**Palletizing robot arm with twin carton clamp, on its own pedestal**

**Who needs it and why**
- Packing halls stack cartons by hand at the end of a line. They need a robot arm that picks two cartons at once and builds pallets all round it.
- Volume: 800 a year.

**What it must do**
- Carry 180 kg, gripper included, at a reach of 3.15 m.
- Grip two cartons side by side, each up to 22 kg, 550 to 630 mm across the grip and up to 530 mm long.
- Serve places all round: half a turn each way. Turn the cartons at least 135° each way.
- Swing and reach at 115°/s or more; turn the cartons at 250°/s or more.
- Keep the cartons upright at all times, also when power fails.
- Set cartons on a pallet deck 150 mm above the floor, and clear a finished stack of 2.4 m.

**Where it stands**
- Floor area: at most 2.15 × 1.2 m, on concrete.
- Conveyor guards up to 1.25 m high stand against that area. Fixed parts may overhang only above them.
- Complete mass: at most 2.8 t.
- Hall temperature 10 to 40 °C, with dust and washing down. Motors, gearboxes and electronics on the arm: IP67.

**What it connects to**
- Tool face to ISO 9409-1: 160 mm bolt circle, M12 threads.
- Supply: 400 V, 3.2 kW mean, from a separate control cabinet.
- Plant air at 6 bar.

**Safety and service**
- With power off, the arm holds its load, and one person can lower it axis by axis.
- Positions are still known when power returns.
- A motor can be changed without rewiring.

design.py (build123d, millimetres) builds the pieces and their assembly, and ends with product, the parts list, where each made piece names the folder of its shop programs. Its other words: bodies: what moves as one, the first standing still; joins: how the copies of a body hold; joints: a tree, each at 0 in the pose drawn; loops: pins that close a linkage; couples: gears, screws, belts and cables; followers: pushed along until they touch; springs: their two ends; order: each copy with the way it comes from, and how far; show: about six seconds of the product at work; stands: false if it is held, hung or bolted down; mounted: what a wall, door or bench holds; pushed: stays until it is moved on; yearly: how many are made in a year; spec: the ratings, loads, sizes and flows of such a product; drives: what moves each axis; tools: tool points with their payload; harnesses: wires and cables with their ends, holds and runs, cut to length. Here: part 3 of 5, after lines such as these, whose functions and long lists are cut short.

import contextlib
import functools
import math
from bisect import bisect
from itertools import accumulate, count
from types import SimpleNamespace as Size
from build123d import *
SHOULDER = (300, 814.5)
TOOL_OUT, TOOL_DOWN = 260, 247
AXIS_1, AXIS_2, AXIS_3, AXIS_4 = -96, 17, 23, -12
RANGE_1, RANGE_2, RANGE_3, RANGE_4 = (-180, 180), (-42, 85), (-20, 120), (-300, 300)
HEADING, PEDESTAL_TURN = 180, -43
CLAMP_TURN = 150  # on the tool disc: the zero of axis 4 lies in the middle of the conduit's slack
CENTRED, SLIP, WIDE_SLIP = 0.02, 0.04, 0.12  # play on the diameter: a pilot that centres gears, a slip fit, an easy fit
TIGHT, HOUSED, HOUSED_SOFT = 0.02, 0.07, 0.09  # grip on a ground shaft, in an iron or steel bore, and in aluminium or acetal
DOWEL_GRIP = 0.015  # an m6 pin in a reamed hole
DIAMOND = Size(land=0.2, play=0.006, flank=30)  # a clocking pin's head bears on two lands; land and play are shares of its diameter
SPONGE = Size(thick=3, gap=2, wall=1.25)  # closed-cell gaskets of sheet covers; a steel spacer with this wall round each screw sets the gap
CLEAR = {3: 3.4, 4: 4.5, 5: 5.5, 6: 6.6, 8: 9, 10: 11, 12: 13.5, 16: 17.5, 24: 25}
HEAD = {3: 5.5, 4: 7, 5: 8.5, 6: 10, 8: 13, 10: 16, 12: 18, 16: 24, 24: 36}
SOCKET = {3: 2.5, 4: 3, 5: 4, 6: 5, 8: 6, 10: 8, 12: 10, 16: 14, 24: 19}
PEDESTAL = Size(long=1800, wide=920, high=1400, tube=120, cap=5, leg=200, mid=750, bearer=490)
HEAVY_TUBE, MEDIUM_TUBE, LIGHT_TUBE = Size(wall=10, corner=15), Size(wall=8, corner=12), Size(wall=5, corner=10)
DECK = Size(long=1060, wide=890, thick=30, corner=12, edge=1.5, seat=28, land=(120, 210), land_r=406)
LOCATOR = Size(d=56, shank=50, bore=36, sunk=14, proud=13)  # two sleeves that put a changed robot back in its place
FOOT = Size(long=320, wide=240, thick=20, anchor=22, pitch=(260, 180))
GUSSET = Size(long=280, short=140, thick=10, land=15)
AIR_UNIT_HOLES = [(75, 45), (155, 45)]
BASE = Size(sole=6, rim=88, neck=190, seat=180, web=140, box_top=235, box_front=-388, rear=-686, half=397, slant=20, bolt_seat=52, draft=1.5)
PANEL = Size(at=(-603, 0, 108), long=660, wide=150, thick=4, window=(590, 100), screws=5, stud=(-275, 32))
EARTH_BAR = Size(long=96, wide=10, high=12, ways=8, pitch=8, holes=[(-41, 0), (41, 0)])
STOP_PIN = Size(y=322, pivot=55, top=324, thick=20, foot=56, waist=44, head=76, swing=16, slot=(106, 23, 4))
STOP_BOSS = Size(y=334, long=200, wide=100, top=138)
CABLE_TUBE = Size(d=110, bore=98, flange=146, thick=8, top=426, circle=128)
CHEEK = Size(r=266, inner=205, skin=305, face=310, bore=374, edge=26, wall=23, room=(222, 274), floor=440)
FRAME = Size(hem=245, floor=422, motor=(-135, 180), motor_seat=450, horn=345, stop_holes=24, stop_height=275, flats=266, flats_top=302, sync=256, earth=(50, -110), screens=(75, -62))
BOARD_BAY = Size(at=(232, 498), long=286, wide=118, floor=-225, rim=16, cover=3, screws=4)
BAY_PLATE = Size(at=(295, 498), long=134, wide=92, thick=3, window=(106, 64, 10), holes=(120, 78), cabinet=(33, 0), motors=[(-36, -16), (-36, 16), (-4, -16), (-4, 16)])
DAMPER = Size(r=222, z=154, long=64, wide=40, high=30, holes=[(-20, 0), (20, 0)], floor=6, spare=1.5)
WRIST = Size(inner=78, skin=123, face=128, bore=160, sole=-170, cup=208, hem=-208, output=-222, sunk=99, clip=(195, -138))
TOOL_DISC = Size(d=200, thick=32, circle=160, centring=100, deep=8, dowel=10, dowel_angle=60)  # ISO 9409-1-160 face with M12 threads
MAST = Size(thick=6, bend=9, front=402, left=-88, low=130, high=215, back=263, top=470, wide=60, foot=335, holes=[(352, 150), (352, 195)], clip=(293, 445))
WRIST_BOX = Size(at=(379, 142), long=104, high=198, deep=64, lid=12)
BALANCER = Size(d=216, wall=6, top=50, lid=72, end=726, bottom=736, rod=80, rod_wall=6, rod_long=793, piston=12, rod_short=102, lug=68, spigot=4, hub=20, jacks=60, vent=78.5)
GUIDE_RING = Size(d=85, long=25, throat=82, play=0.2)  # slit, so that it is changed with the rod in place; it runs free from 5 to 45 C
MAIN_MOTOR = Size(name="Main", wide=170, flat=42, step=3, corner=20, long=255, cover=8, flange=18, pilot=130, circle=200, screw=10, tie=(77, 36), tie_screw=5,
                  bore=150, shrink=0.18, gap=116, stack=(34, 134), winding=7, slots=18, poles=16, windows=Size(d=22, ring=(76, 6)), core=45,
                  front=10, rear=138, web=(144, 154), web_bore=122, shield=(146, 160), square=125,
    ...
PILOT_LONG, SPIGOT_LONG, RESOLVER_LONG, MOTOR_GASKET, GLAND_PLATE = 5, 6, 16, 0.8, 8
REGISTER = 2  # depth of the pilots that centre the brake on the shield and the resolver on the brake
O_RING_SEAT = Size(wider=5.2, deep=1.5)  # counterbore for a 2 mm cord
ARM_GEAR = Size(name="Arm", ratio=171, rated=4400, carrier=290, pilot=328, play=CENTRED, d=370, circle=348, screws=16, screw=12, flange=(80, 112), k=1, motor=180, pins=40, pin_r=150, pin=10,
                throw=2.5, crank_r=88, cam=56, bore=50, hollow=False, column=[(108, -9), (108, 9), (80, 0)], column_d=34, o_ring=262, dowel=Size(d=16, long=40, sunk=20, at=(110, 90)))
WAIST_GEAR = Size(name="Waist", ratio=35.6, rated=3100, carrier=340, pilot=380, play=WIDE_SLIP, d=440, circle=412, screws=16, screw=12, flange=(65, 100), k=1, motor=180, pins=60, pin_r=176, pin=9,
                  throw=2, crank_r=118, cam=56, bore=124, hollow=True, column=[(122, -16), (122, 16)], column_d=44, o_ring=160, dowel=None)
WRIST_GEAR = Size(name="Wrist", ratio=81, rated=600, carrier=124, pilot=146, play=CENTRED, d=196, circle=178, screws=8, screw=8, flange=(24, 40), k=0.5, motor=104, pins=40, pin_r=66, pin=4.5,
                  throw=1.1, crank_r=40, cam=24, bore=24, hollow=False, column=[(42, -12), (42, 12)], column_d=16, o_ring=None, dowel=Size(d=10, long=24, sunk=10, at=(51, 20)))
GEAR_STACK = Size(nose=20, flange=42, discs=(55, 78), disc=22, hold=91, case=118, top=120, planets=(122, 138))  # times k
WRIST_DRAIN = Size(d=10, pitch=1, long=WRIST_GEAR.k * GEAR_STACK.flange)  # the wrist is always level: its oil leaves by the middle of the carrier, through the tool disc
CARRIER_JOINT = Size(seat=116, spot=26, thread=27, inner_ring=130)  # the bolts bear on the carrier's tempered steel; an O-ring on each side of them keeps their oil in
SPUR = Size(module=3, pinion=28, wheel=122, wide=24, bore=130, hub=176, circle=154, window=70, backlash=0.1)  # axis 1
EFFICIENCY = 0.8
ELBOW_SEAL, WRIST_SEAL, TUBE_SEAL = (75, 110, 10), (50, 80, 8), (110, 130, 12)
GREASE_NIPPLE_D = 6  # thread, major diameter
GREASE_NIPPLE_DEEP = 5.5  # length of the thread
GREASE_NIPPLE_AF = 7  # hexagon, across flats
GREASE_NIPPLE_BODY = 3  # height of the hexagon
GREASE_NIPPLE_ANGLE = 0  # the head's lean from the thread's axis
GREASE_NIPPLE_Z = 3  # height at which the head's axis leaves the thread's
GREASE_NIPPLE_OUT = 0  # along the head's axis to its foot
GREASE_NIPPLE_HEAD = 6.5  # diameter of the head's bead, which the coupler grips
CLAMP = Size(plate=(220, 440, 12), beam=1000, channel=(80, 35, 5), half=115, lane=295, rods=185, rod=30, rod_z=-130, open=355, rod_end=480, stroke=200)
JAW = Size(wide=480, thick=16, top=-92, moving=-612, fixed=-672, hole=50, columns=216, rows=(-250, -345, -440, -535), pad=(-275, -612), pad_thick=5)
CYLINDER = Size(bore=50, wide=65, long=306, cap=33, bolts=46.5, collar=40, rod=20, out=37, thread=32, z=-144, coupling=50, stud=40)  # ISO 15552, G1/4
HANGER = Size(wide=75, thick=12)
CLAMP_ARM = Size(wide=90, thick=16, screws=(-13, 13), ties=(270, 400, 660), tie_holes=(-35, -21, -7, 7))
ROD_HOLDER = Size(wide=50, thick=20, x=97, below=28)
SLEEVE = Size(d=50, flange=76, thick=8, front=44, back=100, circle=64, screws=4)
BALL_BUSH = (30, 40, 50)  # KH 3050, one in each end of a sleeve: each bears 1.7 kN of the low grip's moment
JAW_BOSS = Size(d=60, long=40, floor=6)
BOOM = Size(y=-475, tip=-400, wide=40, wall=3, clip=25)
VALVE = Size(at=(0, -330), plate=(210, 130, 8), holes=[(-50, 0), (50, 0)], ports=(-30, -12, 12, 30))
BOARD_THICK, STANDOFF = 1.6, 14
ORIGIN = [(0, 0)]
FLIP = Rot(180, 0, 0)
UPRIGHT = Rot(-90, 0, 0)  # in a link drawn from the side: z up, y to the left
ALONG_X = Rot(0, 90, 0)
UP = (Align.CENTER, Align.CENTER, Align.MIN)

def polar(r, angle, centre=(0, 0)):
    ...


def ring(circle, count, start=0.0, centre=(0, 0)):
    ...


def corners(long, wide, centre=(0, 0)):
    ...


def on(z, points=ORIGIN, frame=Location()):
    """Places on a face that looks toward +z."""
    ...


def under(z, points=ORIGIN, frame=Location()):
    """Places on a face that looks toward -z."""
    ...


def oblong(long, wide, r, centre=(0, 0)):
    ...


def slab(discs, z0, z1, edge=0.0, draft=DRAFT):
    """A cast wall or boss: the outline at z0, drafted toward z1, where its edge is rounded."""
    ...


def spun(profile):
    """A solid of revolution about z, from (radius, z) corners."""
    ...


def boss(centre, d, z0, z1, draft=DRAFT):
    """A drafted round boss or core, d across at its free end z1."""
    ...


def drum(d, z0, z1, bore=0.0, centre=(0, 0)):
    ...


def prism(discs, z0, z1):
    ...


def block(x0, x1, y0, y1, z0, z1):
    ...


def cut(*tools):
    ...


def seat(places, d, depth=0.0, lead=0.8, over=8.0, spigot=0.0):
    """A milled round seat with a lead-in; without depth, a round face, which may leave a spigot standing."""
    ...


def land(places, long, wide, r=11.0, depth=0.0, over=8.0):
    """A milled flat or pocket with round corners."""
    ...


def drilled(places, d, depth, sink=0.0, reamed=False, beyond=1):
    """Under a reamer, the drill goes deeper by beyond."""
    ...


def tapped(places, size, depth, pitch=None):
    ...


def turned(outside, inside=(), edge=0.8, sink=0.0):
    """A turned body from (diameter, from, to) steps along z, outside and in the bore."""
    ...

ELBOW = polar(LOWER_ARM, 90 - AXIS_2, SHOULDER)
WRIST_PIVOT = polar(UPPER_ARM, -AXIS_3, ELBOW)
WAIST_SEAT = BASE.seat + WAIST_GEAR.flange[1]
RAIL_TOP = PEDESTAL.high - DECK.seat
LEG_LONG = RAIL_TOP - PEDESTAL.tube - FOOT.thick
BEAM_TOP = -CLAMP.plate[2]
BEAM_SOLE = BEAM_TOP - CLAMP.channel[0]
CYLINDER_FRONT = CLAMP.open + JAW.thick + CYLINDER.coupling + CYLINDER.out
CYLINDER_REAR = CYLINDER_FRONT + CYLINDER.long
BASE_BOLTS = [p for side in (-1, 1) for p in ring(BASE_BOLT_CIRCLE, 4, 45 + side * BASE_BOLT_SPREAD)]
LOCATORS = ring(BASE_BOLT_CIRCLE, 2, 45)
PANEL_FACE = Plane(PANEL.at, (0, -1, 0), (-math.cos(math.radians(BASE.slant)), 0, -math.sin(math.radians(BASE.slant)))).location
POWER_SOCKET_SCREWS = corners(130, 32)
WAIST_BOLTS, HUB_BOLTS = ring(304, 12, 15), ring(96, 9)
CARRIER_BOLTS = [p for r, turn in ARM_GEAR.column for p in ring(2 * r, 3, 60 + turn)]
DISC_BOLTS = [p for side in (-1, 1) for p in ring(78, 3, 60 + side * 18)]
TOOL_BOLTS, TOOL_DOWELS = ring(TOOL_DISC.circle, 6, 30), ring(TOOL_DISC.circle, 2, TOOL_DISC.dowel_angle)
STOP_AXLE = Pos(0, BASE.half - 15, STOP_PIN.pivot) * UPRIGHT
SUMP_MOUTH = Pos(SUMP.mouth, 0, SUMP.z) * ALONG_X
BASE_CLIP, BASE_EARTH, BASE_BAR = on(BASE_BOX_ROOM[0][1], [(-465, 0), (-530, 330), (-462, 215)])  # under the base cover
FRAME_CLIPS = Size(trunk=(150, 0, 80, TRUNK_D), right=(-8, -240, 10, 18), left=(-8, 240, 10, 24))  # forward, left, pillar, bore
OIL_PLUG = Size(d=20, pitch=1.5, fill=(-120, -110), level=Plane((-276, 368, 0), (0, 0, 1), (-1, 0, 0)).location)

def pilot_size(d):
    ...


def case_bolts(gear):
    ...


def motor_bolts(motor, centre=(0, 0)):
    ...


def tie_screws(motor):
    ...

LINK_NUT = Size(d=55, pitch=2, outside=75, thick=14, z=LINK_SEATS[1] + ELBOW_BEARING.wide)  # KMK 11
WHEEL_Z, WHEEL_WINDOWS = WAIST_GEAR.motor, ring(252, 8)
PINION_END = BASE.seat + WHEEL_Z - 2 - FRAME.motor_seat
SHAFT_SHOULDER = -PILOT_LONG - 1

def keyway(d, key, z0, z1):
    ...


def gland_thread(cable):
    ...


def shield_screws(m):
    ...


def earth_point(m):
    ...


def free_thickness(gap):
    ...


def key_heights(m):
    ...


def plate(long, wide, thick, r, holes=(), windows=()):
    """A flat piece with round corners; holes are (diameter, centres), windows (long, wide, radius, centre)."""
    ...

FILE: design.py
def make_cable_mast():
    """A U of sheet that reaches from the wrist's tower round the motor to the left, where one leg rises as the mast."""
    t, outer = MAST.thick, MAST.bend + MAST.thick
    z0, z1 = MAST.left - t, WRIST.face + t
    with BuildPart() as mast:
        with BuildSketch(Plane.XZ.offset(-MAST.low)):
            with Locations((MAST.front, (z0 + z1) / 2)):
                RectangleRounded(300, z1 - z0, outer, align=(Align.MAX, Align.CENTER))
            offset(amount=-t, mode=Mode.SUBTRACT)
        extrude(amount=MAST.low - MAST.high)
        cut(block(0, MAST.back, 0, MAST.top, z0 - 1, z1 + 1), block(0, MAST.foot, 0, MAST.top, 0, z1 + 1))
        add(block(MAST.back, MAST.back + MAST.wide, MAST.high, MAST.top, z0, MAST.left))
        cut([drum(CLEAR[8], z0, z1, centre=p) for p in (*MAST.holes, MAST.clip)])
    return mast.part


# ---------------------------------------------------------------- Pedestal


def box_tube(wide, high, wall, corner, long):
    with BuildSketch() as section_:
        RectangleRounded(wide, high, corner)
        RectangleRounded(wide - 2 * wall, high - 2 * wall, corner - wall, mode=Mode.SUBTRACT)
    extrude(section_.sketch, long)


def pedestal_tube(long, wide=PEDESTAL.tube, kind=HEAVY_TUBE):
    with BuildPart() as tube:
        box_tube(wide, PEDESTAL.tube, kind.wall, kind.corner, long)
        drilled([Pos(wide / 2, 0, 60) * ALONG_X], 6, kind.wall + 1)  # vent for welding
    return tube.part


def make_leg():
    return pedestal_tube(LEG_LONG, PEDESTAL.leg)


def make_top_rail():
    return pedestal_tube(PEDESTAL.long - 2 * PEDESTAL.cap)


def make_middle_rail():
    return pedestal_tube(PEDESTAL.long - 2 * PEDESTAL.leg, kind=LIGHT_TUBE)


def make_cross_rail():
    return pedestal_tube(PEDESTAL.wide - 2 * PEDESTAL.tube, kind=MEDIUM_TUBE)


def make_rail_cap():
    with BuildPart() as cap:
        plate(PEDESTAL.tube - 2, PEDESTAL.tube - 2, PEDESTAL.cap, HEAVY_TUBE.corner)
    return cap.part


def make_foot():
    with BuildPart() as foot:
        plate(FOOT.long, FOOT.wide, FOOT.thick, 10, [(FOOT.anchor, corners(*FOOT.pitch))])
    return foot.part


def make_gusset():
    with BuildPart() as gusset:
        with BuildSketch():
            Polygon((0, 0), (GUSSET.long, 0), (GUSSET.long, GUSSET.land), (GUSSET.land, GUSSET.short), (0, GUSSET.short), align=None)
        extrude(amount=GUSSET.thick)
        tapped(on(GUSSET.thick, AIR_UNIT_HOLES), 6, GUSSET.thick + 2)
    return gusset.part


BASE_TURN = HEADING - AXIS_1


def make_deck():
    """The robot's feet stand on four lands, which are milled in one plane once the pedestal is welded."""
    turn = Rot(0, 0, BASE_TURN - PEDESTAL_TURN)
    with BuildPart() as deck:
        plate(DECK.long, DECK.wide, DECK.thick, DECK.corner)
        chamfer(deck.faces().sort_by(Axis.Z)[-1].edges(), DECK.edge)
        land([turn * Rot(0, 0, 45 + 90 * k) * Pos(DECK.land_r, 0, DECK.seat) for k in range(4)], *DECK.land, over=3)
        seat(on(DECK.seat, LOCATORS, turn), LOCATOR.shank, LOCATOR.sunk + 1, over=1)
        tapped(on(DECK.seat, BASE_BOLTS, turn), 24, DECK.seat + 6)
    return deck.part

def make_locating_sleeve():
    with BuildPart() as locator:
        turned([(LOCATOR.shank + HOUSED, -LOCATOR.sunk, 0), (LOCATOR.d - WIDE_SLIP, 0, LOCATOR.proud)], [(LOCATOR.bore, -LOCATOR.sunk, LOCATOR.proud)], 1)
    return locator.part


# ---------------------------------------------------------------- Carton clamp


def make_clamp_plate():
    thick = CLAMP.plate[2]
    with BuildPart() as top:
        plate(*CLAMP.plate, 10, [(TOOL_DISC.centring, [(0, y) for y in (-155, 0, 155)]), (CLEAR[12], TOOL_BOLTS)])
        drilled(on(thick, TOOL_DOWELS), TOOL_DISC.dowel, thick + 2, reamed=True)
    return top.part


def make_clamp_channel():
    high, wide, wall = CLAMP.channel
    with BuildPart() as channel:
        with BuildSketch():
            Rectangle(high, wide, align=(Align.CENTER, Align.MIN))
            with Locations((0, wall)):
                Rectangle(high - 2 * wall, wide, align=(Align.CENTER, Align.MIN), mode=Mode.SUBTRACT)
        extrude(amount=CLAMP.beam)
    return channel.part


def make_beam_end():
    with BuildPart() as end:
        plate(2 * (CLAMP.half - CLAMP.channel[1]) + 20, CLAMP.channel[0] - 4, CLAMP.channel[2], 3)
    return end.part


def make_boom():
    long = CLAMP.half - BOOM.tip
    with BuildPart() as boom:
        box_tube(BOOM.wide, BOOM.wide, BOOM.wall, 2 * BOOM.wall, long)
        for side, d in ((-1, CLEAR[8]), (1, HEAD[8] + 1)):  # the head of the clip's screw passes the near wall
            drilled([Pos(0, side * BOOM.wide / 2, BOOM.clip) * Rot(-90 * side, 0, 0)], d, BOOM.wall + 1)
    return boom.part


def make_valve_plate():
    with BuildPart() as shelf:
        plate(*VALVE.plate, 6)
        tapped(on(VALVE.plate[2], VALVE.holes), 5, VALVE.plate[2] + 2)
    return shelf.part


ARM_SPAN = (10 - CLAMP.half, CYLINDER_REAR + HANGER.thick + 6)
HANGERS = (CYLINDER_FRONT - HANGER.thick, CYLINDER_REAR)
HANGER_TOP = BEAM_SOLE - CLAMP_ARM.thick - CYLINDER.z


def make_cylinder_arm():
    with BuildPart() as arm:
        holes = [(x + HANGER.thick / 2 - sum(ARM_SPAN) / 2, y) for x in HANGERS for y in CLAMP_ARM.screws]
        plate(ARM_SPAN[1] - ARM_SPAN[0], CLAMP_ARM.wide, CLAMP_ARM.thick, 6)
        holes += [(x - sum(ARM_SPAN) / 2, y) for x in CLAMP_ARM.ties for y in CLAMP_ARM.tie_holes]  # for the hoses' ties
        drilled(on(CLAMP_ARM.thick, holes), CLEAR[6], CLAMP_ARM.thick + 1)
    return arm.part


def make_cylinder_hanger():
    with BuildPart() as hanger:
        plate(HANGER.wide, 2 * HANGER_TOP, HANGER.thick, 3, [(CYLINDER.collar + 0.5, ORIGIN)])
        drilled(on(HANGER.thick, corners(CYLINDER.bolts, CYLINDER.bolts)), CLEAR[8], HANGER.thick + 1)
        tapped([Pos(x, HANGER_TOP, HANGER.thick / 2) * UPRIGHT for x in CLAMP_ARM.screws], 6, 15)
    return hanger.part


HOLDER_SCREW = Pos(0, -ROD_HOLDER.below, ROD_HOLDER.thick / 2) * Rot(90, 0, 0)


def make_rod_holder():
    with BuildPart() as holder:
        add(block(-ROD_HOLDER.wide / 2, ROD_HOLDER.wide / 2, -ROD_HOLDER.below, BEAM_SOLE - CLAMP.rod_z, 0, ROD_HOLDER.thick))
        seat(on(ROD_HOLDER.thick), CLAMP.rod, ROD_HOLDER.thick + 1)
        tapped([HOLDER_SCREW], 8, ROD_HOLDER.below - CLAMP.rod / 2 + 4)
    return holder.part


def make_guide_rod():
    long = CLAMP.open + CLAMP.rod_end - JAW_BOSS.floor
    with BuildPart() as rod:
        Cylinder(CLAMP.rod / 2, long, align=UP)
        tapped(under(0) + on(long), 12, 28)
    return rod.part


def make_jaw_boss():
    """A socket that takes the fixed jaw's bending moment into a guide rod."""
    with BuildPart() as socket:
        turned([(JAW_BOSS.d, 0, JAW_BOSS.long)], [(CLEAR[12], 0, JAW_BOSS.floor), (CLAMP.rod, JAW_BOSS.floor, JAW_BOSS.long)])
    return socket.part


def sleeve_screws(centre=(0, 0)):
    return ring(SLEEVE.circle, SLEEVE.screws, 45, centre)


SLEEVE_ENDS = (-SLEEVE.front, JAW.thick + SLEEVE.back)


def make_guide_sleeve():
    (front, back), (_, d, long), flange = SLEEVE_ENDS, BALL_BUSH, JAW.thick + SLEEVE.thick
    with BuildPart() as sleeve:
        turned([(SLEEVE.d, front, JAW.thick), (SLEEVE.flange, JAW.thick, flange), (SLEEVE.d, flange, back)],
               [(d, front, front + long), (CLAMP.rod + 4, front + long, back - long), (d, back - long, back)])
        drilled(on(flange, sleeve_screws()), CLEAR[6], SLEEVE.thick + 1)
    return sleeve.part


JAW_HOLES = [(side * JAW.columns / 2, z) for side in (-1, 1) for z in JAW.rows]
JAW_RODS = [(side * CLAMP.rods, CLAMP.rod_z) for side in (-1, 1)]


def jaw(sole, holes):
    half = JAW.wide / 2
    with BuildSketch() as flat:
        Polygon((-half, sole), (half, sole), (half, JAW.top - 25), (half - 25, JAW.top), (25 - half, JAW.top), (-half, JAW.top - 25), align=None)
        with Locations((0, JAW.top)):
            Rectangle(CLAMP_ARM.wide + 12, 2 * CLAMP_ARM.thick + 8, mode=Mode.SUBTRACT)
        fillet(flat.vertices(), 5)
        for d, centres in [(JAW.hole, JAW_HOLES), *holes]:
            with Locations(*centres):
                Circle(d / 2, mode=Mode.SUBTRACT)
    extrude(flat.sketch, JAW.thick)


def make_fixed_jaw():
    with BuildPart() as fixed:
        jaw(JAW.fixed, [(CLEAR[12], JAW_RODS)])
    return fixed.part


def make_moving_jaw():
    with BuildPart() as moving:
        jaw(JAW.moving, [(SLEEVE.d + 0.5, JAW_RODS), (CLEAR[16], [(0, CYLINDER.z)])])
        tapped(on(JAW.thick, [p for rod in JAW_RODS for p in sleeve_screws(rod)]), 6, JAW.thick + 2)
    return moving.part


def make_jaw_pad():
    with BuildPart() as pad:
        plate(JAW.wide, JAW.pad[0] - JAW.pad[1], JAW.pad_thick, 3)
    return pad.part


def make_moving_jaw_pad():
    # On the gripping face, and pierced like its jaw
    holes = [(y, z - sum(JAW.pad) / 2) for y, z in JAW_HOLES if z < JAW.pad[0]]
    with BuildPart() as pad:
        plate(JAW.wide, JAW.pad[0] - JAW.pad[1], JAW.pad_thick, 3, [(JAW.hole, holes)])
    return pad.part


# ---------------------------------------------------------------- Bought parts, to their outer sizes


def hexagon(flats, z0, z1):
    return Solid.extrude(Face(Wire.make_polygon([(*p, z0) for p in ring(flats / math.cos(math.pi / 6), 6)])), (0, 0, z1 - z0))


def screw(norm, d, long):
    r, head = d / 2, HEAD[d] / 2
    sunk = (1.12 if d < 16 else 1.05) * d
    shapes = {"ISO4762": [(r, 0), (head, 0), (head, 0.9 * d), (0.88 * head, d)], "ISO7380": [(r, 0), (0.9 * d, 0), (0.9 * d, 0.08 * d), (0.75 * d, 0.3 * d), (0.42 * d, 0.55 * d)],
              "ISO10642": [(r, r - sunk), (sunk, 0)], "ISO4026": [(r, 0)]}
    top, key = shapes[norm][-1][1], SOCKET[d] * {"ISO4762": 1, "ISO4026": 0.66}.get(norm, 0.75)
    with BuildPart() as bolt:
        add(spun([(0, -long), (r - 0.5, -long), (r, 0.5 - long), *shapes[norm], (0, top)]))
        cut(hexagon(key, top - (0.55 if norm == "ISO4762" else 0.35) * d, top))
    return bolt.part


def nut(d, flats, thick):
    with BuildPart() as hex_nut:
        add(hexagon(flats, 0, thick))
        Hole(d / 2)
    return hex_nut.part


def dowel_pin(d, long):
    with BuildPart() as pin:
        Cylinder((d + DOWEL_GRIP) / 2, long, align=UP)
        chamfer(pin.edges().filter_by(GeomType.CIRCLE), 0.5)
    return pin.part


def diamond_pin(size):
    """The shank is pressed in. The head has its lands on y, and gives way along x."""
    r, land = size.d * (1 - DIAMOND.play) / 2, size.d * DIAMOND.land / 2
    waist = land + math.sqrt(r**2 - land**2) * math.tan(math.radians(DIAMOND.flank))
    tip = waist / math.tan(math.radians(DIAMOND.flank))
    with BuildPart() as pin:
        add(spun([(0, size.sunk), (r - 1, size.sunk), (r, size.sunk + 1), (r, size.long - 2), (r - 0.5, size.long), (0, size.long)]))
        with BuildSketch():
            Polygon((waist, 0), (0, tip), (-waist, 0), (0, -tip), align=None)
        extrude(amount=size.long, mode=Mode.INTERSECT)
        add(dowel_pin(size.d, size.sunk))
    return pin.part


def sleeve(bore, d, long):
    with BuildPart() as tube:
        add(drum(d, 0, long, bore))
    return tube.part


def o_ring(bore, cord):
    with BuildPart() as seal:
        Torus((bore + cord) / 2, cord / 2)
    return seal.part


def parallel_key(key):
    wide, high, long = key
    with BuildPart() as feather:
        with BuildSketch():
            SlotOverall(long, wide)
        extrude(amount=high)
    return feather.part


def bearing_ring(size, inner):
    """One ring of a sealed bearing; the outer one takes in the rolling elements and seals."""
    bore, d, wide = size
    r, race = bore / 2 + 0.16 * (d - bore), d / 2 - 0.14 * (d - bore)
    track = [(r - sunk * (d - bore), z * wide) for sunk, z in ((0, 0.76), (0.04, 0.64), (0.04, 0.36), (0, 0.24))]
    with BuildPart() as part:
        if inner:
            add(spun([(r, wide), *track, (r, 0), (bore / 2, 0), (bore / 2, wide)]))
        else:
            rolling = [(x + 0.03, z) for x, z in [(r, wide - 0.6), *track, (r, 0.6)]]
            add(spun([(race, 0.6), (race, 0), (d / 2, 0), (d / 2, wide), (race, wide), (race, wide - 0.6), *rolling]))
    return part.part


def taper_ring(b, inner):
    """Cup, or cone with its rollers, of a taper roller bearing; the cup's back is at z = 0."""
    lean, mean, middle = 14, (b.bore + b.d) / 4, b.wide / 2 - 1
    race = lambda z, side: mean + (z - middle) * math.tan(math.radians(lean)) + side * b.roller / 2 / math.cos(math.radians(lean)) + (0.03 if side > 0 else 0.4)
    low, high = b.wide - b.cone, b.wide - 0.15 * b.cone
    with BuildPart() as part:
        if inner:
            add(spun([(b.bore / 2, low), (race(low, -1), low), (race(high, -1), high), (race(high, -1) + 2, high), (race(high, -1) + 2, b.wide), (b.bore / 2, b.wide)]))
            with Locations(*[Rot(0, 0, 360 * (k + 0.5) / b.n) * Pos(mean, 0, middle) * Rot(0, lean, 0) for k in range(b.n)]):
                Cylinder(b.roller / 2, 0.62 * b.cone)
        else:
            add(spun([(race(0, 1), 0), (b.d / 2, 0), (b.d / 2, b.cup), (race(b.cup, 1), b.cup)]))
    return part.part


def lip_seal(size):
    r, h, w = size[0] / 2, (size[1] - size[0]) / 2, size[2]
    case = [(0.93, 0), (1, 0.1), (1, 0.9), (0.93, 1), (0.76, 1), (0.72, 0.28)]
    lip = [(0.3, 0.28), (0.25, 0.42), (0.36, 0.8), (0.3, 0.95), (0.23, 0.95), (0, 0.72), (0.2, 0.28), (0.22, 0)]
    with BuildPart() as seal:
        add(spun([*[(r + a * h, b * w) for a, b in case], *[(r + a * w, b * w) for a, b in lip]]))
    return seal.part


def sealing_cap(d, deep=8):
    """A steel cup, whose rubber coat is larger than the bore."""
    r = (d + 0.3) / 2
    with BuildPart() as cap:
        add(spun([(r - 2.5, -deep), (r - 0.6, -deep), (r, 1 - deep), (r, -1), (r - 1, 0), (0, 0), (0, -2), (r - 2.5, -2)]))
    return cap.part


def lock_nut():
    with BuildPart() as slotted:
        add(drum(LINK_NUT.outside, 0, LINK_NUT.thick, LINK_NUT.d))
        with PolarLocations(LINK_NUT.outside / 2, 4):
            Box(6, 7, 3 * LINK_NUT.thick, mode=Mode.SUBTRACT)
    return slotted.part


def oil_plug(d, collar, long):
    with BuildPart() as plug:
        add([drum(d, -long, 0), drum(collar, 0, 4)])
        cut(hexagon(d / 2, -3, 4))
    return plug.part


def drain_coupling():
    with BuildPart() as coupling:
        add([drum(OIL_PLUG.d, -12, 0), drum(26, 0, 6), hexagon(24, 6, 14), drum(19, 14, 22), drum(28, 22, 40)])
        chamfer(coupling.edges().sort_by(Axis.Z)[-1], 2)
    return coupling.part


def taper_plug():
    with BuildPart() as plug:
        add(drum(14, -10, 0))
        cut(hexagon(7, -5, 0))
    return plug.part


def blind_standoff():
    with BuildPart() as post:
        add(drum(4.2, 0, STANDOFF))
        cut(drum(3, STANDOFF - 8, STANDOFF))
    return post.part


def insert_nut():
    with BuildPart() as locking:
        add([hexagon(24, 0, 14.8), spun([(0, 14.8), (11.3, 14.8), (9.6, 19.6), (0, 19.6)])])
        Hole(8)
    return locking.part


def damper():
    with BuildPart() as buffer:
        add(slab(oblong(DAMPER.long, DAMPER.wide, 5), 0, DAMPER.high, 3))
        cut([drum(CLEAR[6], 0, DAMPER.floor, centre=p) for p in DAMPER.holes], [drum(HEAD[6] + 1, DAMPER.floor, DAMPER.high, centre=p) for p in DAMPER.holes])
    return buffer.part


def wave_washer(w):
    """Three waves, at their working height."""
    rise = (w.high - w.thick) / 2
    rim = lambda d: Edge.make_spline([(*polar(d / 2, angle), rise + rise * math.cos(math.radians(3 * angle))) for angle in range(0, 360, 10)], periodic=True)
    with BuildPart() as washer:
        extrude(Face.make_surface_from_curves(rim(w.bore), rim(w.d)), w.thick, (0, 0, 1))
    return washer.part


def make_grease_nipple_nipple():
    lean = math.radians(GREASE_NIPPLE_ANGLE)
    along = (math.sin(lean), 0, math.cos(lean))
    with BuildPart() as nipple:
        Cylinder(GREASE_NIPPLE_D / 2, GREASE_NIPPLE_DEEP, align=(Align.CENTER, Align.CENTER, Align.MAX))
        chamfer(nipple.edges().group_by(Axis.Z)[0], 0.6)
        with BuildSketch():
            RegularPolygon(GREASE_NIPPLE_AF / 2, 6, major_radius=False, rotation=30)  # a flat faces +x
        extrude(amount=GREASE_NIPPLE_BODY)
        with BuildSketch(Plane(origin=(0, 0, GREASE_NIPPLE_Z), x_dir=(along[2], 0, -along[0]), z_dir=(0, -1, 0))):  # half the head
            f = GREASE_NIPPLE_OUT
            Polygon((0, 0), (3, 0), (3, f), (2.45, f + 1.4), (2.45, f + 2.8), (GREASE_NIPPLE_HEAD / 2, f + 3.8), (GREASE_NIPPLE_HEAD / 2, f + 4.9), (1.6, f + 7.5), (0, f + 7.5), align=None)
        revolve(axis=Axis((0, 0, GREASE_NIPPLE_Z), along))
        with Locations(Plane(origin=(0, 0, GREASE_NIPPLE_Z), x_dir=(along[2], 0, -along[0]), z_dir=along).offset(GREASE_NIPPLE_OUT + 7.5)):
            Cylinder(1, 1, mode=Mode.SUBTRACT)
            with Locations((0, 0, -0.9)):
                Sphere(0.9)  # the ball that closes it
        with Locations((0, 0, -GREASE_NIPPLE_DEEP)):
            Cylinder(1.25, GREASE_NIPPLE_DEEP + GREASE_NIPPLE_Z, align=(Align.CENTER, Align.CENTER, Align.MIN), mode=Mode.SUBTRACT)
    return nipple.part


def guide_ring():
    with BuildPart() as band:
        add(drum(GUIDE_RING.d, 0, GUIDE_RING.long - 0.2, BALANCER.rod + GUIDE_RING.play))
        cut(block(0, GUIDE_RING.d, -1, 1, 0, GUIDE_RING.long))
    return band.part


def cable_gland(bore):
    d = gland_thread(bore)
    with BuildPart() as gland:
        add([drum(d, -8, 0), hexagon(d + 4, 0, 4), spun([(0, 4), (d / 2 + 1.5, 4), (d / 2 + 1.5, 14), (d / 2 - 1, 18), (0, 18)])])
        Hole(bore / 2)
    return gland.part


def motor_socket():
    with BuildPart() as socket:
        add([drum(16, -10, 0), hexagon(19, 0, 3), drum(15, 3, 14)])
        cut(drum(12, 4, 14, 8.2))
    return socket.part


def clip_height(d):
    return d / 2 + 16


def cable_clip(d):
    """A rubber-lined clip: the bundle runs along x, and its M8 boss points to +z."""
    with BuildPart() as clip:
        add([ALONG_X * drum(d + 8, -10, 10), block(-9, 9, -d / 2 - 14, d / 2 + 14, -3, 3), hexagon(13, d / 2, clip_height(d))])
        add([drum(8, -6, 6, centre=(0, side * (d / 2 + 9))) for side in (-1, 1)])
        cut(ALONG_X * drum(d, -11, 11), drum(8, d / 2 + 3, clip_height(d)))
    return clip.part


def clip_pillar(long):
    with BuildPart() as pillar:
        add([drum(8, -12, long + 10), hexagon(13, 0, long)])
    return pillar.part


def power_socket():
    with BuildPart() as housing:
        plate(142, 45, 4, 4, [(CLEAR[4], POWER_SOCKET_SCREWS)])
        add([prism(oblong(120, 43, 4), 4, 28), prism(oblong(108, 33, 3), -18, 0)])
        cut(prism(oblong(108, 33, 3), 16, 28))
    return housing.part


def earth_bar():
    b = EARTH_BAR
    ways = [(k - (b.ways - 1) / 2) * b.pitch for k in range(b.ways)]
    with BuildPart() as bar:
        plate(b.long, b.wide, b.high, 1, [(CLEAR[5], b.holes)])
        add([drum(6, b.high, b.high + 4, centre=(x, 0)) for x in ways])
        cut([Pos(x, 0, b.high / 2) * UPRIGHT * drum(5, -b.wide, b.wide) for x in ways])
    return bar.part


def earth_stud():
    with BuildPart() as stud:
        add([drum(6, 0, 12), drum(14, 0, 1.2), hexagon(10, 1.2, 6)])
    return stud.part


def round_socket(d, long, bore, insert=0):
    with BuildPart() as socket:
        add([drum(20, -16, 0), hexagon(27, 0, 4), drum(d, 4, long)])
        cut(drum(bore, 8, long, insert) if insert else drum(bore, -16, long))
    return socket.part


def wrist_box():
    """A sealed distribution box with cable sockets and air ports above and below."""
    with BuildPart() as box:
        Box(WRIST_BOX.long, WRIST_BOX.high, WRIST_BOX.deep, align=(Align.CENTER, Align.CENTER, Align.MAX))
        fillet(box.edges().filter_by(Axis.Z), 6)
        seam, lid_screws = WRIST_BOX.lid - WRIST_BOX.deep, corners(WRIST_BOX.long - 16, WRIST_BOX.high - 16)
        cut(prism(oblong(WRIST_BOX.long + 2, WRIST_BOX.high + 2, 6), seam, seam + 1) - prism(oblong(WRIST_BOX.long - 2, WRIST_BOX.high - 2, 5), seam, seam + 1))
        add([boss(p, 7, -WRIST_BOX.deep, -WRIST_BOX.deep - 2.5, 15) for p in lid_screws])
        add(prism(oblong(44, 78, 4, (6, 42)), -WRIST_BOX.deep - 14, -WRIST_BOX.deep))
        add([drum(20, -WRIST_BOX.deep - 10, -WRIST_BOX.deep, centre=(4, y)) for y in (-40, -78)])
        cut([drum(8, -14, 0, centre=p) for p in BOX_HOLES])
    return box.part


BOX_HOLES = [(x - WRIST_BOX.at[0], y - WRIST_BOX.at[1]) for x, y in MAST.holes]


def valve_terminal():
    with BuildPart() as valves:
        plate(116, 70, 8, 4, [(CLEAR[5], VALVE.holes)])
        add(block(-42, 42, -35, 35, 8, 34))
        add([prism(oblong(22, 90, 3, (x, 0)), 34, 62) for x in (-21, 21)])
    return valves.part


def air_unit():
    """Inlet nipple, filter, regulator with gauge, and lubricator in a row, hanging toward +y."""
    (x0, y), (x1, _) = AIR_UNIT_HOLES
    middle = (x0 + x1) / 2
    with BuildPart() as unit:
        add([block(x0 - 12, x1 + 12, y - 12, y + 45, 0, 3), block(middle - 100, middle + 100, y + 15, y + 60, 3, 58)])
        add([Pos(middle + side * 72, y + 60, 30) * UPRIGHT * spun([(0, 0), (23, 0), (23, 70), (14, 88), (0, 88)]) for side in (-1, 1)])
        add([Pos(middle, y + 15, 30) * UPRIGHT * drum(36, -36, 0), drum(46, 58, 80, centre=(middle, y + 38))])
        add(Pos(middle - 100, y + 38, 30) * ALONG_X * (hexagon(22, -8, 0) + drum(12, -28, -8, 7)))
        cut([drum(CLEAR[6], 0, 3, centre=p) for p in AIR_UNIT_HOLES])
    return unit.part


def air_cylinder():
    c = CYLINDER
    with BuildPart() as barrel:
        add([prism(oblong(c.wide, c.wide, 6), z, z + c.cap) for z in (-c.long, -c.cap)])
        add([prism(oblong(c.wide - 3, c.wide - 3, 8), c.cap - c.long, -c.cap), drum(c.collar, -c.long - 4, 27)])
        add([Pos(0, c.wide / 2, z) * UPRIGHT * (hexagon(15, 0, 12) - drum(8, 2, 12)) for z in CYLINDER_PORTS])
        cut(drum(c.bore, c.cap - c.long, -c.cap), drum(c.rod + 0.1, -c.cap, 27))
        cut([drum(8, z, z + 16, centre=p) for z in (-c.long, -16) for p in corners(c.bolts, c.bolts)])
    return barrel.part


CYLINDER_PORTS = (-CYLINDER.cap / 2, CYLINDER.cap / 2 - CYLINDER.long)


def piston_rod():
    c = CYLINDER
    with BuildPart() as rod:
        add([drum(c.bore - 0.1, c.cap - c.long, -c.cap - CLAMP.stroke), drum(c.rod, -c.cap - CLAMP.stroke, c.out), drum(16, c.out, c.out + c.thread)])
    return rod.part


def ball_bush():
    """A drawn cup, which is larger than its seat until it is pressed in."""
    bore, d, long = BALL_BUSH
    with BuildPart() as bush:
        Cylinder((d + HOUSED) / 2, long, align=UP)
        chamfer(bush.edges().filter_by(GeomType.CIRCLE), 1)
        Hole((bore + SLIP) / 2)
    return bush.part


def rod_coupling():
    with BuildPart() as coupling:
        add([hexagon(24, 0, 22), drum(42, 22, CYLINDER.coupling), drum(16, CYLINDER.coupling, CYLINDER.coupling + CYLINDER.stud)])
        cut(drum(16, 0, CYLINDER.thread + 2))
    return coupling.part


def stator(m):
    low, high = m.stack
    with BuildPart() as wound:
        add(drum(m.bore + m.shrink, low, high, m.gap))  # the housing goes on at 150 C, and still grips at a rise of 70 K
        with PolarLocations(m.gap / 2, m.slots, 180 / m.slots):
            Box(4, 3, high + 1, align=UP, mode=Mode.SUBTRACT)
        add([drum(m.bore - 5, z, z + m.winding, m.gap + 6) for z in (low - m.winding, high)])
    return wound.part


def rotor(m):
    with BuildPart() as magnets:
        add(drum(m.gap - 1.2, *m.stack, m.core))
        with PolarLocations(m.gap / 2, m.poles, 180 / m.poles):
            Box(9, 3, m.long, align=UP, mode=Mode.SUBTRACT)
        if m.windows:
            cut([drum(m.windows.d, *m.stack, centre=p) for p in ring(*m.windows.ring)])
    return magnets.part


def resolver_screws(m):
    return [polar(m.resolver / 2 + 5, angle) for angle in (-55, 55)]


def connector_screws(m):
    return [(-m.resolver / 2 - x, 0) for x in (8, 15)]


def brake(m):
    z, disc = m.shield[1], m.brake_circle - 10
    with BuildPart() as coil:
        add(drum(m.brake, z, m.brake_top, m.hub + 15))
        cut(drum(disc + 1, z + 4.9, z + 11.1))
        for p in ring(m.brake_circle, 3, 30):
            cut(drum(CLEAR[m.tie_screw], z, m.brake_top, centre=p), drum(HEAD[m.tie_screw] + 1, z + 26, m.brake_top, centre=p))
        cut([drum(3, m.brake_top - 8, m.brake_top, centre=p) for p in resolver_screws(m) + connector_screws(m)])
        cut(drum(m.bearings[1][1], z, z + REGISTER + 0.5), drum(m.resolver, m.brake_top - REGISTER - 0.5, m.brake_top))
    return coil.part


def brake_disc(m):
    z = m.shield[1]
    with BuildPart() as disc:
        add([drum(m.hub + 14, z + 2, m.brake_top - 4, m.hub), drum(m.brake_circle - 10, z + 5, z + 11, m.hub)])
        keyway(m.hub, m.key, z, m.brake_top)
    return disc.part


def resolver(m):
    with BuildPart() as housing:
        add([drum(pilot_size(m.resolver), -REGISTER, RESOLVER_LONG), *(drum(13, 0, 3, centre=p) for p in resolver_screws(m))])
        cut(drum(m.resolver * 0.6, -REGISTER, RESOLVER_LONG), [drum(CLEAR[3], 0, 3, centre=p) for p in resolver_screws(m)])
    return housing.part


def resolver_rotor(m):
    return sleeve(m.stub, m.resolver * 0.6 - 0.6, RESOLVER_LONG)


def power_half(m):
    """Half the width of the Mega-Fit receptacle, whose pitch is 5.7."""
    return 5.7 * m.per_phase + 0.9


def connector_half(m):
    return m.plug_y + power_half(m) + 5.4


def motor_connector(m):
    """A block with the power and signal receptacles, which face the glands."""
    front, mouth = -m.resolver / 2 - 4, m.plugs - m.brake_top
    with BuildPart() as sockets:
        add(block(-m.bore, front, -connector_half(m), connector_half(m), 0, mouth + 9) & drum(m.bore, 0, m.long))
        cut([block(front - 11, front, side * m.plug_y - wide, side * m.plug_y + wide, mouth - high, mouth + high) for side, wide, high in ((1, power_half(m), 6.8), (-1, 8.3, 3.8))])
        for p in connector_screws(m):
            cut(drum(CLEAR[3], 0, 3, centre=p), drum(6.2, 3, m.long, centre=p))
    return sockets.part


def reducer_case(g):
    """The pin ring, with its flange."""
    s = GEAR_STACK
    with BuildPart() as case:
        add([drum(g.pilot - g.play, g.k * s.nose, g.k * s.case), drum(g.d, *g.flange)])
        cut(drum(2 * g.pin_r, 0, g.motor), [drum(main_bearing(g)[1], *z) for z in ((0, g.k * s.flange), (g.k * s.hold, g.motor))])
        add([drum(g.pin, g.k * (s.flange + 1), g.k * (s.hold - 1), centre=p) for p in ring(2 * g.pin_r, g.pins, 180 / g.pins)])
        cut([drum(CLEAR[g.screw], *g.flange, centre=p) for p in case_bolts(g)])
    return case.part


def main_bearing(g):
    return g.carrier, g.carrier + g.k * 26, g.k * 14


def raceway(g):
    return g.carrier - g.k * 5


def reducer_bearing(g):
    """An angular roller bearing, whose inner raceway is on the carrier."""
    bore, d, wide = main_bearing(g)
    roller = (d - bore) * 0.3
    with BuildPart() as bearing:
        add(drum(d, 0, wide, bore + 1.2 * roller))
        add([drum(roller, 0.1 * wide, 0.9 * wide, centre=p) for p in ring(raceway(g) + roller + 0.04, 24, 7.5)])
    return bearing.part


def columns(g, play, z0, z1):
    return [prism([(*polar(r, 60 + 120 * k + turn), g.column_d / 2 + play) for r, turn in g.column], z0, z1) for k in range(3)]


def carrier_threads(g):
    """Size, depth and centres of the tapped holes in the output face."""
    return {"Arm": (16, 32, HUB_BOLTS), "Waist": (16, 32, WAIST_BOLTS), "Wrist": (10, 18, DISC_BOLTS)}[g.name]


def carrier_rings(g):
    """Bores of the O-rings in the output face."""
    return {"Arm": (g.o_ring, CARRIER_JOINT.inner_ring), "Waist": (g.o_ring,), "Wrist": ()}[g.name]


def reducer_carrier(g):
    s, wide = GEAR_STACK, main_bearing(g)[2]
    d, deep, centres = carrier_threads(g)
    with BuildPart() as carrier:
        add([drum(g.carrier - g.play, 0, g.k * s.flange), drum(g.carrier - g.play, g.k * s.hold, g.k * s.top), *columns(g, 0, g.k * s.flange, g.k * s.hold)])
        cut(drum(g.bore, 0 if g.hollow else g.k * s.flange, g.motor), [drum(g.cam * 0.6, g.k * 20, g.motor, centre=p) for p in ring(2 * g.crank_r, 3)])
        cut([drum(d, 0, deep, centre=p) for p in centres])
        cut([drum(g.carrier, z + 0.095 * wide, z + 0.905 * wide, raceway(g)) for z in (g.k * s.flange - wide, g.k * s.hold)])
        if g.hollow:
            cut(drum(g.bore + 12, s.hold + 8, s.top - 8))
        for bore in carrier_rings(g):
            cut(drum(bore + 7, 0, 2.3, bore - 1))
        if g.dowel:
            cut(drum(g.dowel.d, 0, g.dowel.long - g.dowel.sunk + 1, centre=polar(*g.dowel.at)))
        if g is WRIST_GEAR:
            cut(drum(WRIST_DRAIN.d, 0, WRIST_DRAIN.long))
        if g is ARM_GEAR:
            cut([drum(CLEAR[16], 0, g.motor, centre=p) for p in CARRIER_BOLTS], [drum(CARRIER_JOINT.spot, CARRIER_JOINT.seat, g.motor, centre=p) for p in CARRIER_BOLTS])
    return carrier.part


def cycloid_disc(g):
    """One lobe fewer than there are pins, with its crank thrown toward +y; the second disc is this one turned over."""
    points, count = [], 12 * (g.pins - 1)
    for k in range(count + 1):
        t = 2 * math.pi * k / count
        pin, throw = polar(g.pin_r, math.degrees(t) + 180 / g.pins), polar(g.throw, math.degrees(g.pins * t) + 90)
        normal = (Vector(pin) - Vector(throw) * g.pins).normalized()
        points.append(Vector(pin) - Vector(throw) - normal * (g.pin / 2 + 0.15))
    half = g.k * GEAR_STACK.disc / 2
    with BuildPart() as disc:
        extrude(Face(Wire([Edge.make_three_point_arc(*points[k:k + 3]) for k in range(0, count, 2)])), half, both=True)
        cut(drum(g.bore + 2 * g.throw, -half, half), [drum(g.cam, -half, half, centre=p) for p in ring(2 * g.crank_r, 3)], columns(g, g.throw + 0.5, -half, half))
    return disc.part


def sun_radius(g):
    return g.crank_r / (1 + (g.ratio - 1) / g.pins)


def crankshaft(g):
    # Two opposed eccentrics and the planet gear, which is drawn to its pitch circle
    s, half = GEAR_STACK, g.k * GEAR_STACK.disc / 2
    with BuildPart() as crank:
        add([drum(g.cam * 0.6 - 0.06, g.k * 20 + 0.1, g.k * s.planets[0]), drum(2 * (g.crank_r - sun_radius(g)) - 0.2, g.k * s.planets[0], g.k * s.planets[1])])
        add([drum(g.cam - 0.06, g.k * z - half, g.k * z + half, centre=(0, side * g.throw)) for z, side in zip(s.discs, (1, -1))])
    return crank.part


def input_gear(g, m):
    """It sits on the motor's shaft, and is drawn in the motor's coordinates."""
    low, high = (g.k * z - g.motor for z in GEAR_STACK.planets)
    with BuildPart() as gear:
        add([drum(2 * sun_radius(g) - 0.2, low, high + 1), drum(m.sleeve, high + 1, SHAFT_SHOULDER)])
        cut(drum(m.end, -m.end_long - 0.5, 0), drum(CLEAR[m.end_screw], low, 0))
        keyway(m.end, m.key, 2 - m.end_long, 0)
    return gear.part


def centre_gear():
    g, s = WAIST_GEAR, GEAR_STACK
    with BuildPart() as gear:
        add([drum(g.bore - 0.06, s.hold, s.top + 0.1), drum(2 * sun_radius(g) - 0.2, s.top + 0.1, s.planets[1] + 4), drum(SPUR.hub, s.planets[1] + 4, WHEEL_Z),
             drum(SPUR.bore - SLIP, WHEEL_Z, WHEEL_Z + 20), drum(g.bore + 11.8, s.hold + 8.05, s.top - 8.05)])
        cut(drum(CABLE_TUBE.d + 4, 0, WHEEL_Z + 20), [drum(8, WHEEL_Z - 20, WHEEL_Z, centre=p) for p in ring(SPUR.circle, 6)])
    return gear.part


# ---------------------------------------------------------------- Putting it together

PLACES, BODIES, STEPS = {}, {}, [[]]
JOINS, JOINTS, LOOPS, COUPLES, SPRINGS, DRIVES = [], [], [], [], [], []
BELOW = (0, 0, -1)

PEDESTAL_AT = Rot(0, 0, PEDESTAL_TURN)
BASE_AT = Pos(0, 0, PEDESTAL.high) * Rot(0, 0, BASE_TURN)
WAIST_AT = Pos(0, 0, PEDESTAL.high) * Rot(0, 0, HEADING)
FRAME_AT = WAIST_AT * Rot(90, 0, 0)
LOWER_AT = FRAME_AT * Pos(*SHOULDER) * Rot(0, 0, 90 - AXIS_2)
CRANK_AT = FRAME_AT * Pos(*SHOULDER) * Rot(0, 0, -AXIS_3)
UPPER_AT = FRAME_AT * Pos(*ELBOW) * Rot(0, 0, -AXIS_3)
LINK_AT = FRAME_AT * Pos(*ELBOW)
WRIST_AT = FRAME_AT * Pos(*WRIST_PIVOT)
TOOL_AT = WRIST_AT * Pos(TOOL_OUT, -TOOL_DOWN) * UPRIGHT * Rot(0, 0, AXIS_4)
CLAMP_AT = TOOL_AT * Rot(0, 0, CLAMP_TURN)
SOCKETS_AT = FRAME_AT * Pos(*BAY_PLATE.at, BOARD_BAY.floor - SPONGE.gap)
FRAME_EARTH, SCREEN_EARTH = on(FRAME.floor + 6, [FRAME.earth, FRAME.screens], WAIST_AT)
BAY_AT = FRAME_AT * Pos(*BOARD_BAY.at, -CHEEK.face - SPONGE.gap - BOARD_BAY.cover)
PANEL_AT = BASE_AT * PANEL_FACE * Pos(0, 0, SPONGE.gap + PANEL.thick)
BAR_AT = BASE_AT * BASE_BAR * Rot(0, 0, 90)
STUD_AT = PANEL_AT * Pos(*PANEL.stud, -PANEL.thick) * FLIP
BOX_AT = WRIST_AT * Pos(*WRIST_BOX.at, MAST.left - MAST.thick)
VALVE_AT = CLAMP_AT * Pos(*VALVE.at, BEAM_TOP + VALVE.plate[2])
MOTORS, CLIPS = {}, {}


def point(place, *p):
    return [round(v, 4) for v in (place * Pos(*p or (0, 0, 0))).position]


def way(place, *d):
    return [round(v, 7) for v in (place * Pos(*d or (0, 0, 1))).position - place.position]


def copies(name, body, places):
    known = PLACES.setdefault(name, [])
    names = [f"{name}-{len(known) + k + 1}" for k in range(len(places))]
    known += places
    BODIES.setdefault(body, []).extend(names)
    return names


def put(names, place, travel, come=(0, 0, 1)):
    STEPS[-1].append({"put": names, "from": way(place, *come), "travel": travel} if STEPS[-1] else {"put": names})


def fit(name, body, place, travel=100, come=(0, 0, 1), **joins):
    """One copy, which comes from a direction in its own coordinates, with its joins to other copies."""
    (copy,) = copies(name, body, [place])
    put([copy], place, travel, come)
    JOINS.extend([copy, other, kind] for kind, others in joins.items() for other in ([others] if isinstance(others, str) else others))
    return copy


def lead_in(*moves):
    """The last step follows these moves, from its place outward, instead of one straight one."""
    STEPS[-1][-1] = {"put": STEPS[-1][-1]["put"], "path": list(moves)}


def fit_all(name, body, places, travel=100):
    put(copies(name, body, places), places[0], travel)


# Set screws, the tie stud and the screws of shafts, gears, eyes and the clamp go in with thread-locking compound
SCREW_NORMS = {"Cap screw": "ISO4762", "Button screw": "ISO7380", "Countersunk screw": "ISO10642", "Set screw": "ISO4026"}


def screws(d, long, body, places, kind="Cap screw"):
    fit_all(f"{kind} M{d}x{long}", body, places, long + 5)


@contextlib.contextmanager
def group(name, place, travel, come=(0, 0, 1)):
    """What is fitted in it is built aside, and then put in as one."""
    STEPS.append([])
    yield
    steps = STEPS.pop()
    STEPS[-1].append({"group": name, "steps": steps})
    put([f"@{name}"], place, travel, come)


def fit_bearing(name, housing, shaft, place, travel=80, come=(0, 0, 1)):
    rings = copies(f"{name} outer ring", housing, [place]) + copies(f"{name} inner ring", shaft, [place])
    put(rings, place, travel, come)
    return rings


def press(*pairs):
    JOINS.extend([a, b, "press"] for a, b in pairs)


def hinge(name, on_body, moves, place, axis=(0, 0, 1), **more):
    JOINTS.append({"name": name, "type": "hinge", "on": on_body, "moves": moves, "at": point(place), "axis": way(place, *axis), **more})


def slide(name, on_body, moves, place, travel):
    JOINTS.append({"name": name, "type": "slide", "on": on_body, "moves": moves, "at": point(place), "axis": way(place), "range": travel})


def loop(bodies, place):
    LOOPS.append({"between": bodies, "at": point(place), "axis": way(place)})


def geared(follows, drive, ratio, between, **more):
    COUPLES.append({"follows": follows, "drive": drive, "ratio": ratio, "between": between, **more})


def travel_of(limits, stands):
    return [limit - stands for limit in limits]


def fit_clip(name, d, body, face, pillar=0, wall=0, path=()):
    """A cable clip over a face: on a pillar, or on a screw that comes through a wall. path is its way out of a hollow link."""
    if pillar:
        fit(f"Clip pillar {pillar}", body, face, 20)
    at = face * Pos(0, 0, pillar + clip_height(d)) * FLIP
    CLIPS[name] = Size(at=at, copy=fit(f"Cable clip {d}", body, at, 20, BELOW))
    if path:
        lead_in(*path)
    if wall:
        screws(8, min(long for long in (12, 16, 45, 50, 55, 90, 100) if long >= wall + 8), body, under(-wall, frame=face))


def fit_gasket(name, body, face, gap):
    """A flat gasket at its free thickness, in the middle of the gap that it is squeezed to."""
    fit(name, body, face * Pos(0, 0, (gap - free_thickness(gap)) / 2), 40)


def fit_sponge(name, body, face, screw_d, centres, come=(0, 0, 1), travel=40):
    """A sponge gasket, with its spacers captive in its holes."""
    with group(name.lower(), face, travel, come):
        fit(name, body, face * Pos(0, 0, (SPONGE.gap - SPONGE.thick) / 2))
        fit_all(f"Gasket spacer M{screw_d}", body, on(0, centres, face), 10)


def fit_diamond_pin(size, body, piece, output):
    """Its lands stand across the line to the pilot's centre."""
    r, angle = size.at
    fit(f"Diamond pin {size.d}x{size.long}", body, output * Rot(0, 0, angle) * Pos(r, 0, -size.sunk), size.long, press=piece)


def fit_dampers(faces, body, at):
    for face in faces:
        fit("Damper", body, at * face, 25)
        screws(6, 20, body, on(DAMPER.floor, DAMPER.holes, at * face))

def build_pedestal():
    p, at = PEDESTAL, PEDESTAL_AT
    x, y, rail_z = (p.long - p.leg) / 2, (p.wide - p.tube) / 2, RAIL_TOP - p.tube / 2
    legs, tops, middles, rails_at = {}, [], [], {}
    for j in (-1, 1):
        for i in (-1, 1):
            foot = fit("Foot", "Base", at * Pos(i * x, j * y))
            legs[i, j] = fit("Leg", "Base", at * Pos(i * x, j * y, FOOT.thick) * Rot(0, 0, 90 + 90 * i), weld=foot)
        pair = [legs[-1, j], legs[1, j]]
        middles.append(fit("Middle rail", "Base", at * Pos(p.leg - p.long / 2, j * y, p.mid) * ALONG_X, 150, (0, j, 0), weld=pair))
        tops.append(fit("Top rail", "Base", at * Pos(p.cap - p.long / 2, j * y, rail_z) * ALONG_X, come=(-1, 0, 0), weld=pair))
        for i in (-1, 1):
            fit("Rail cap", "Base", at * Pos(i * (p.long / 2 - p.cap), j * y, rail_z) * Rot(0, 90 * i, 0), weld=tops[-1])
            for rail, z, up in ((tops[-1], rail_z - p.tube / 2, -1), (middles[-1], p.mid + p.tube / 2, 1)):
                corner = Plane((i * (p.long / 2 - p.leg), j * (p.wide / 2 - HEAVY_TUBE.corner - GUSSET.thick / 2), z), (-i, 0, 0), (0, i * up, 0)).location
                fit("Gusset", "Base", at * corner * Pos(0, 0, -GUSSET.thick / 2), 60, (0, 0, i * up * j), weld=[rail, legs[i, j]])
    across = lambda along, z: at * Pos(along, y - p.tube / 2, z) * Rot(90, 0, -90)
    for i in (-1, 1):
        for z in (p.mid, rail_z - p.tube):
            fit("Cross rail", "Base", across(i * x, z), 200, (0, i, 0), weld=[legs[i, -1], legs[i, 1]])
        for along, z, rails in ((p.bearer / 2, p.mid, middles), (p.bearer, rail_z, tops), ((p.long - p.tube) / 2 - p.cap, rail_z, tops)):
            rails_at[i * along] = fit("Cross rail", "Base", across(i * along, z), 150, (-1, 0, 0), weld=rails)
    deck = fit("Deck", "Base", at * Pos(0, 0, RAIL_TOP), weld=[*tops, rails_at[-p.bearer], rails_at[p.bearer]])
    for place in on(0, LOCATORS, BASE_AT):
        fit("Locating sleeve", "Base", place, 20, press=deck)
    fit("Air unit", "Base", air_unit_at())
    screws(6, 12, "Base", on(3, AIR_UNIT_HOLES, air_unit_at()))


def air_unit_at():
    return PLACES["Gusset"][2] * Pos(0, 0, GUSSET.thick)


def build_reducer(axis, g, at, turn, carrier_body, case_body):
    """at is the carrier's place, and turn the angle of the case against it. Gives a crankshaft's copy and joint."""
    s, name, spin = GEAR_STACK, f"{g.name} reducer", g.pins * turn
    case_at = at * Rot(0, 0, turn)
    (case,), (carrier,) = copies(f"{name} case", case_body, [case_at]), copies(f"{name} carrier", carrier_body, [at])
    parts = [case, carrier, *copies(f"{name} main bearing", case_body, on(g.k * s.flange - main_bearing(g)[2], frame=case_at) + on(g.k * s.hold, frame=case_at))]
    cranks = []
    for k, centre in enumerate(ring(2 * g.crank_r, 3)):
        joint, place = f"axis {axis} crankshaft {k + 1}", at * Pos(*centre) * Rot(0, 0, spin)
        cranks += copies(f"{name} crankshaft", joint, [place])
        hinge(joint, carrier_body, joint, place)
    first = f"axis {axis} crankshaft 1"
    for k, (z, side) in enumerate(zip(s.discs, (Location(), FLIP))):
        joint, place = f"axis {axis} disc {k + 1}", at * Pos(*polar(g.throw, 90 + 180 * k + spin), g.k * z)
        parts += copies(f"{name} disc", joint, [place * side])
        hinge(joint, first, joint, place * Pos(g.crank_r, 0))
        geared(joint, f"axis {axis}", g.pins * (-1 if axis in (1, 3) else 1), [parts[-1], case if g.hollow else carrier], unit=True)
    for k, crank in enumerate(cranks):
        geared(f"axis {axis} crankshaft {k + 1}", joint, -1, [crank, parts[-1]], unit=True)
    if g.hollow:
        parts += copies("Waist reducer centre gear", "centre wheel", [WHEEL_AT])
    put(parts + cranks, at, 300, (0, 0, 1) if g is ARM_GEAR else BELOW)
    return cranks[0], first


def build_motor(axis, m, at, body, gear, clock=0.0):
    """The motor is built and wired on the bench; its gland plate and cover stay off until the cables come."""
    name, turning, rotor_at = f"{m.name} motor", f"motor {axis} rotor", at * Rot(0, 0, clock)
    key_name, key_places = "Key {}x{}x{}".format(*m.key), [rotor_at * Pos(d / 2 - m.key[1] / 2 - 0.5, 0, z) * ALONG_X for d, z in zip((m.end, m.hub), key_heights(m))]
    fit(f"O-ring {m.pilot}x2", body, at * Pos(0, 0, -0.8), 20)
    with group(f"motor {axis}", at, 250):
        housing = fit(f"{name} housing", body, at)
        winding = fit(f"{name} stator", body, at, 150, BELOW, press=housing)
        earth = fit("Motor earth screw", body, at * Pos(*earth_point(m), m.web[1]), 110)
        fit(f"{name} shield", body, at, 130)
        screws(m.tie_screw, 16 if m is MAIN_MOTOR else 12, body, on(m.shield[1], shield_screws(m), at))
        fit(f"{name} wave washer", body, at * Pos(0, 0, m.rear + m.bearings[1][2]), 160, BELOW)
        with group(turning, at, 260, BELOW):
            shaft = fit(f"{name} shaft", turning, rotor_at)
            magnets = fit(f"{name} rotor", turning, rotor_at, 200, glue=shaft)
            for end, z, come in (("front", m.front, BELOW), ("rear", m.rear, (0, 0, 1))):
                press((fit_bearing(f"{name} {end} bearing", body, turning, at * Pos(0, 0, z), 100, come)[1], shaft))
            fit(key_name, turning, key_places[1], 20)
        fit(f"O-ring {m.bore}x2", body, at * Pos(0, 0, m.flange + O_RING_SEAT.deep / 2), 100, BELOW)
        flange = fit(f"{name} flange", body, at, 100, BELOW)
        screws(m.tie_screw, 20, body, under(m.flange - 9, tie_screws(m), at))
        fit("Shaft seal {}x{}x{}".format(*m.seal), body, at * Pos(0, 0, m.seal[2] - PILOT_LONG + 2) * FLIP, 60, press=flange)
        put(copies(f"{name} brake", body, [at]) + copies(f"{name} brake disc", turning, [rotor_at]), at, 110)
        coil = STEPS[-1][-1]["put"][0]
        screws(m.tie_screw, 35, body, on(m.shield[1] + 26, ring(m.brake_circle, 3, 30), at))
        top = at * Pos(0, 0, m.brake_top)
        sensor = copies(f"{name} resolver", body, [top]) + copies(f"{name} resolver rotor", turning, [top])
        put(sensor, at, 60)
        JOINS.append([sensor[1], shaft, "glue"])
        sockets = fit(f"{name} connector", body, top, 60)
        screws(3, 8, body, on(3, resolver_screws(m) + connector_screws(m), top))
        fit(key_name, turning, key_places[0], 20)
        if gear.hollow:
            pinion = fit("Pinion", turning, rotor_at, 60, BELOW)
            fit("Pinion washer", turning, rotor_at * Pos(0, 0, PINION_END) * FLIP, 20)
            screws(8, 70, turning, under(PINION_END - 4, frame=at))
        else:
            pinion = fit(f"{gear.name} reducer input gear", turning, rotor_at, 60, BELOW)
            screws(m.end_screw, 5 * m.end_screw - 5, turning, under(gear.k * GEAR_STACK.planets[0] - gear.motor, frame=at))
    screws(m.screw, 30 if m is MAIN_MOTOR else 25, body, on(m.flange, motor_bolts(m), at))
    hinge(turning, body, turning, at)
    MOTORS[axis] = Size(size=m, at=at, body=body, stator=winding, brake=coil, resolver=sensor[0], earth=earth, connector=sockets)
    rated = min(gear.rated, m.torque * gear.ratio * (SPUR.wheel / SPUR.pinion if gear.hollow else 1) * EFFICIENCY)  # the drive limits the current to what the reducer bears
    DRIVES.append({"joint": f"axis {axis}", "by": [winding, magnets], "rated": round(rated, -2), "peak": round(2.5 * rated, -2), "speed": 300 if axis == 4 else 130, "brake": True})
    return pinion


def drive_reducer(axis, m, g, at, body, crank):
    sun = build_motor(axis, m, at, body, g)
    geared(f"motor {axis} rotor", crank[1], -g.ratio / g.pins, [sun, crank[0]], unit=True)


MESH = math.degrees(math.atan2(FRAME.motor[1], FRAME.motor[0]))
WHEEL_AT = WAIST_AT * Pos(0, 0, BASE.seat) * Rot(0, 0, MESH)


def build_waist():
    g = WAIST_GEAR
    hinge("axis 1", "Base", "Frame", WAIST_AT, range=travel_of(RANGE_1, AXIS_1))
    with group("waist", WAIST_AT, 200):
        frame = fit("Frame", "Frame", FRAME_AT)
        fit(f"O-ring {g.pilot}x3", "Frame", WAIST_AT * Pos(0, 0, WAIST_SEAT + 1.2), 60, BELOW)
        with group("axis 1 gearbox", WAIST_AT, 200, BELOW):
            crank = build_reducer(1, g, BASE_AT * Pos(0, 0, BASE.seat), AXIS_1, "Base", "Frame")
            wheel = fit("Centre wheel", "centre wheel", WHEEL_AT * Pos(0, 0, WHEEL_Z))
            screws(8, 40, "centre wheel", on(WHEEL_Z + SPUR.wide, ring(SPUR.circle, 6), WHEEL_AT))
        screws(12, 60, "Frame", under(BASE.seat + g.flange[0], case_bolts(g), WAIST_AT))
        fit(f"O-ring {g.o_ring}x3", "Base", BASE_AT * Pos(0, 0, BASE.seat + 1.15), 20, BELOW)
        fit("Base", "Base", BASE_AT, 150, BELOW)
        screws(16, 70, "Base", under(BASE.web, WAIST_BOLTS, BASE_AT))
        fit(f"O-ring {CABLE_TUBE.d}x2", "Base", BASE_AT * Pos(0, 0, BASE.web + 0.8), 150, BELOW)
        with group("cable tube", BASE_AT, 450, BELOW):
            tube = fit("Cable tube", "Base", BASE_AT)
            for place in on(CABLE_TUBE.top, frame=BASE_AT) + under(BASE.web - CABLE_TUBE.thick, frame=BASE_AT):
                fit("Cable bush", "Base", place, 30, press=tube)
        screws(6, 20, "Base", under(BASE.web - CABLE_TUBE.thick, ring(CABLE_TUBE.circle, 4, 45), BASE_AT))
        fit("Shaft seal {}x{}x{}".format(*TUBE_SEAL), "Frame", WAIST_AT * Pos(0, 0, FRAME.floor - 2) * FLIP, 40, BELOW, press=frame)
    for p in BASE_BOLTS:
        for name, z in (("Washer M24", BASE.bolt_seat), ("Base bolt", BASE.bolt_seat + 4)):
            fit(name, "Base", BASE_AT * Pos(*p, z))
            lead_in([0, 0, 140], way(BASE_AT, 400 * (abs(p[1]) < 300), math.copysign(700, p[1]), 0))
    fit("Stop pin", "Stop pin", BASE_AT * Pos(0, STOP_PIN.y + STOP_PIN.thick / 2, STOP_PIN.pivot) * Rot(90, 0, -STOP_PIN.swing))
    lead_in([0, 0, STOP_BOSS.top])
    screws(16, 100, "Base", [BASE_AT * STOP_AXLE])
    hinge("stop pin", "Base", "Stop pin", BASE_AT * STOP_AXLE, range=[-2 * STOP_PIN.swing, 0])
    hinge("centre wheel", "Frame", "centre wheel", WHEEL_AT)
    geared("centre wheel", crank[1], -g.ratio / g.pins, ["Waist reducer centre gear-1", crank[0]], unit=True)
    pinion = build_motor(1, MAIN_MOTOR, WAIST_AT * Pos(*FRAME.motor, FRAME.motor_seat) * Rot(0, 0, 90), "Frame", g, MESH + 90 + 180 / SPUR.pinion)
    geared("motor 1 rotor", "centre wheel", -SPUR.wheel / SPUR.pinion, [pinion, wheel])
    for plug in (WAIST_AT * Pos(*OIL_PLUG.fill, FRAME.floor + 4), FRAME_AT * OIL_PLUG.level):
        fit("Oil plug M20", "Frame", plug, 30)
    fit("Drain plug", "Base", BASE_AT * SUMP_MOUTH, 20)
    for name, (*p, pillar, d) in vars(FRAME_CLIPS).items():
        fit_clip(name, d, "Frame", WAIST_AT * Pos(*p, FRAME.floor + 6) * Rot(0, 0, 0 if name == "trunk" else 90), pillar)
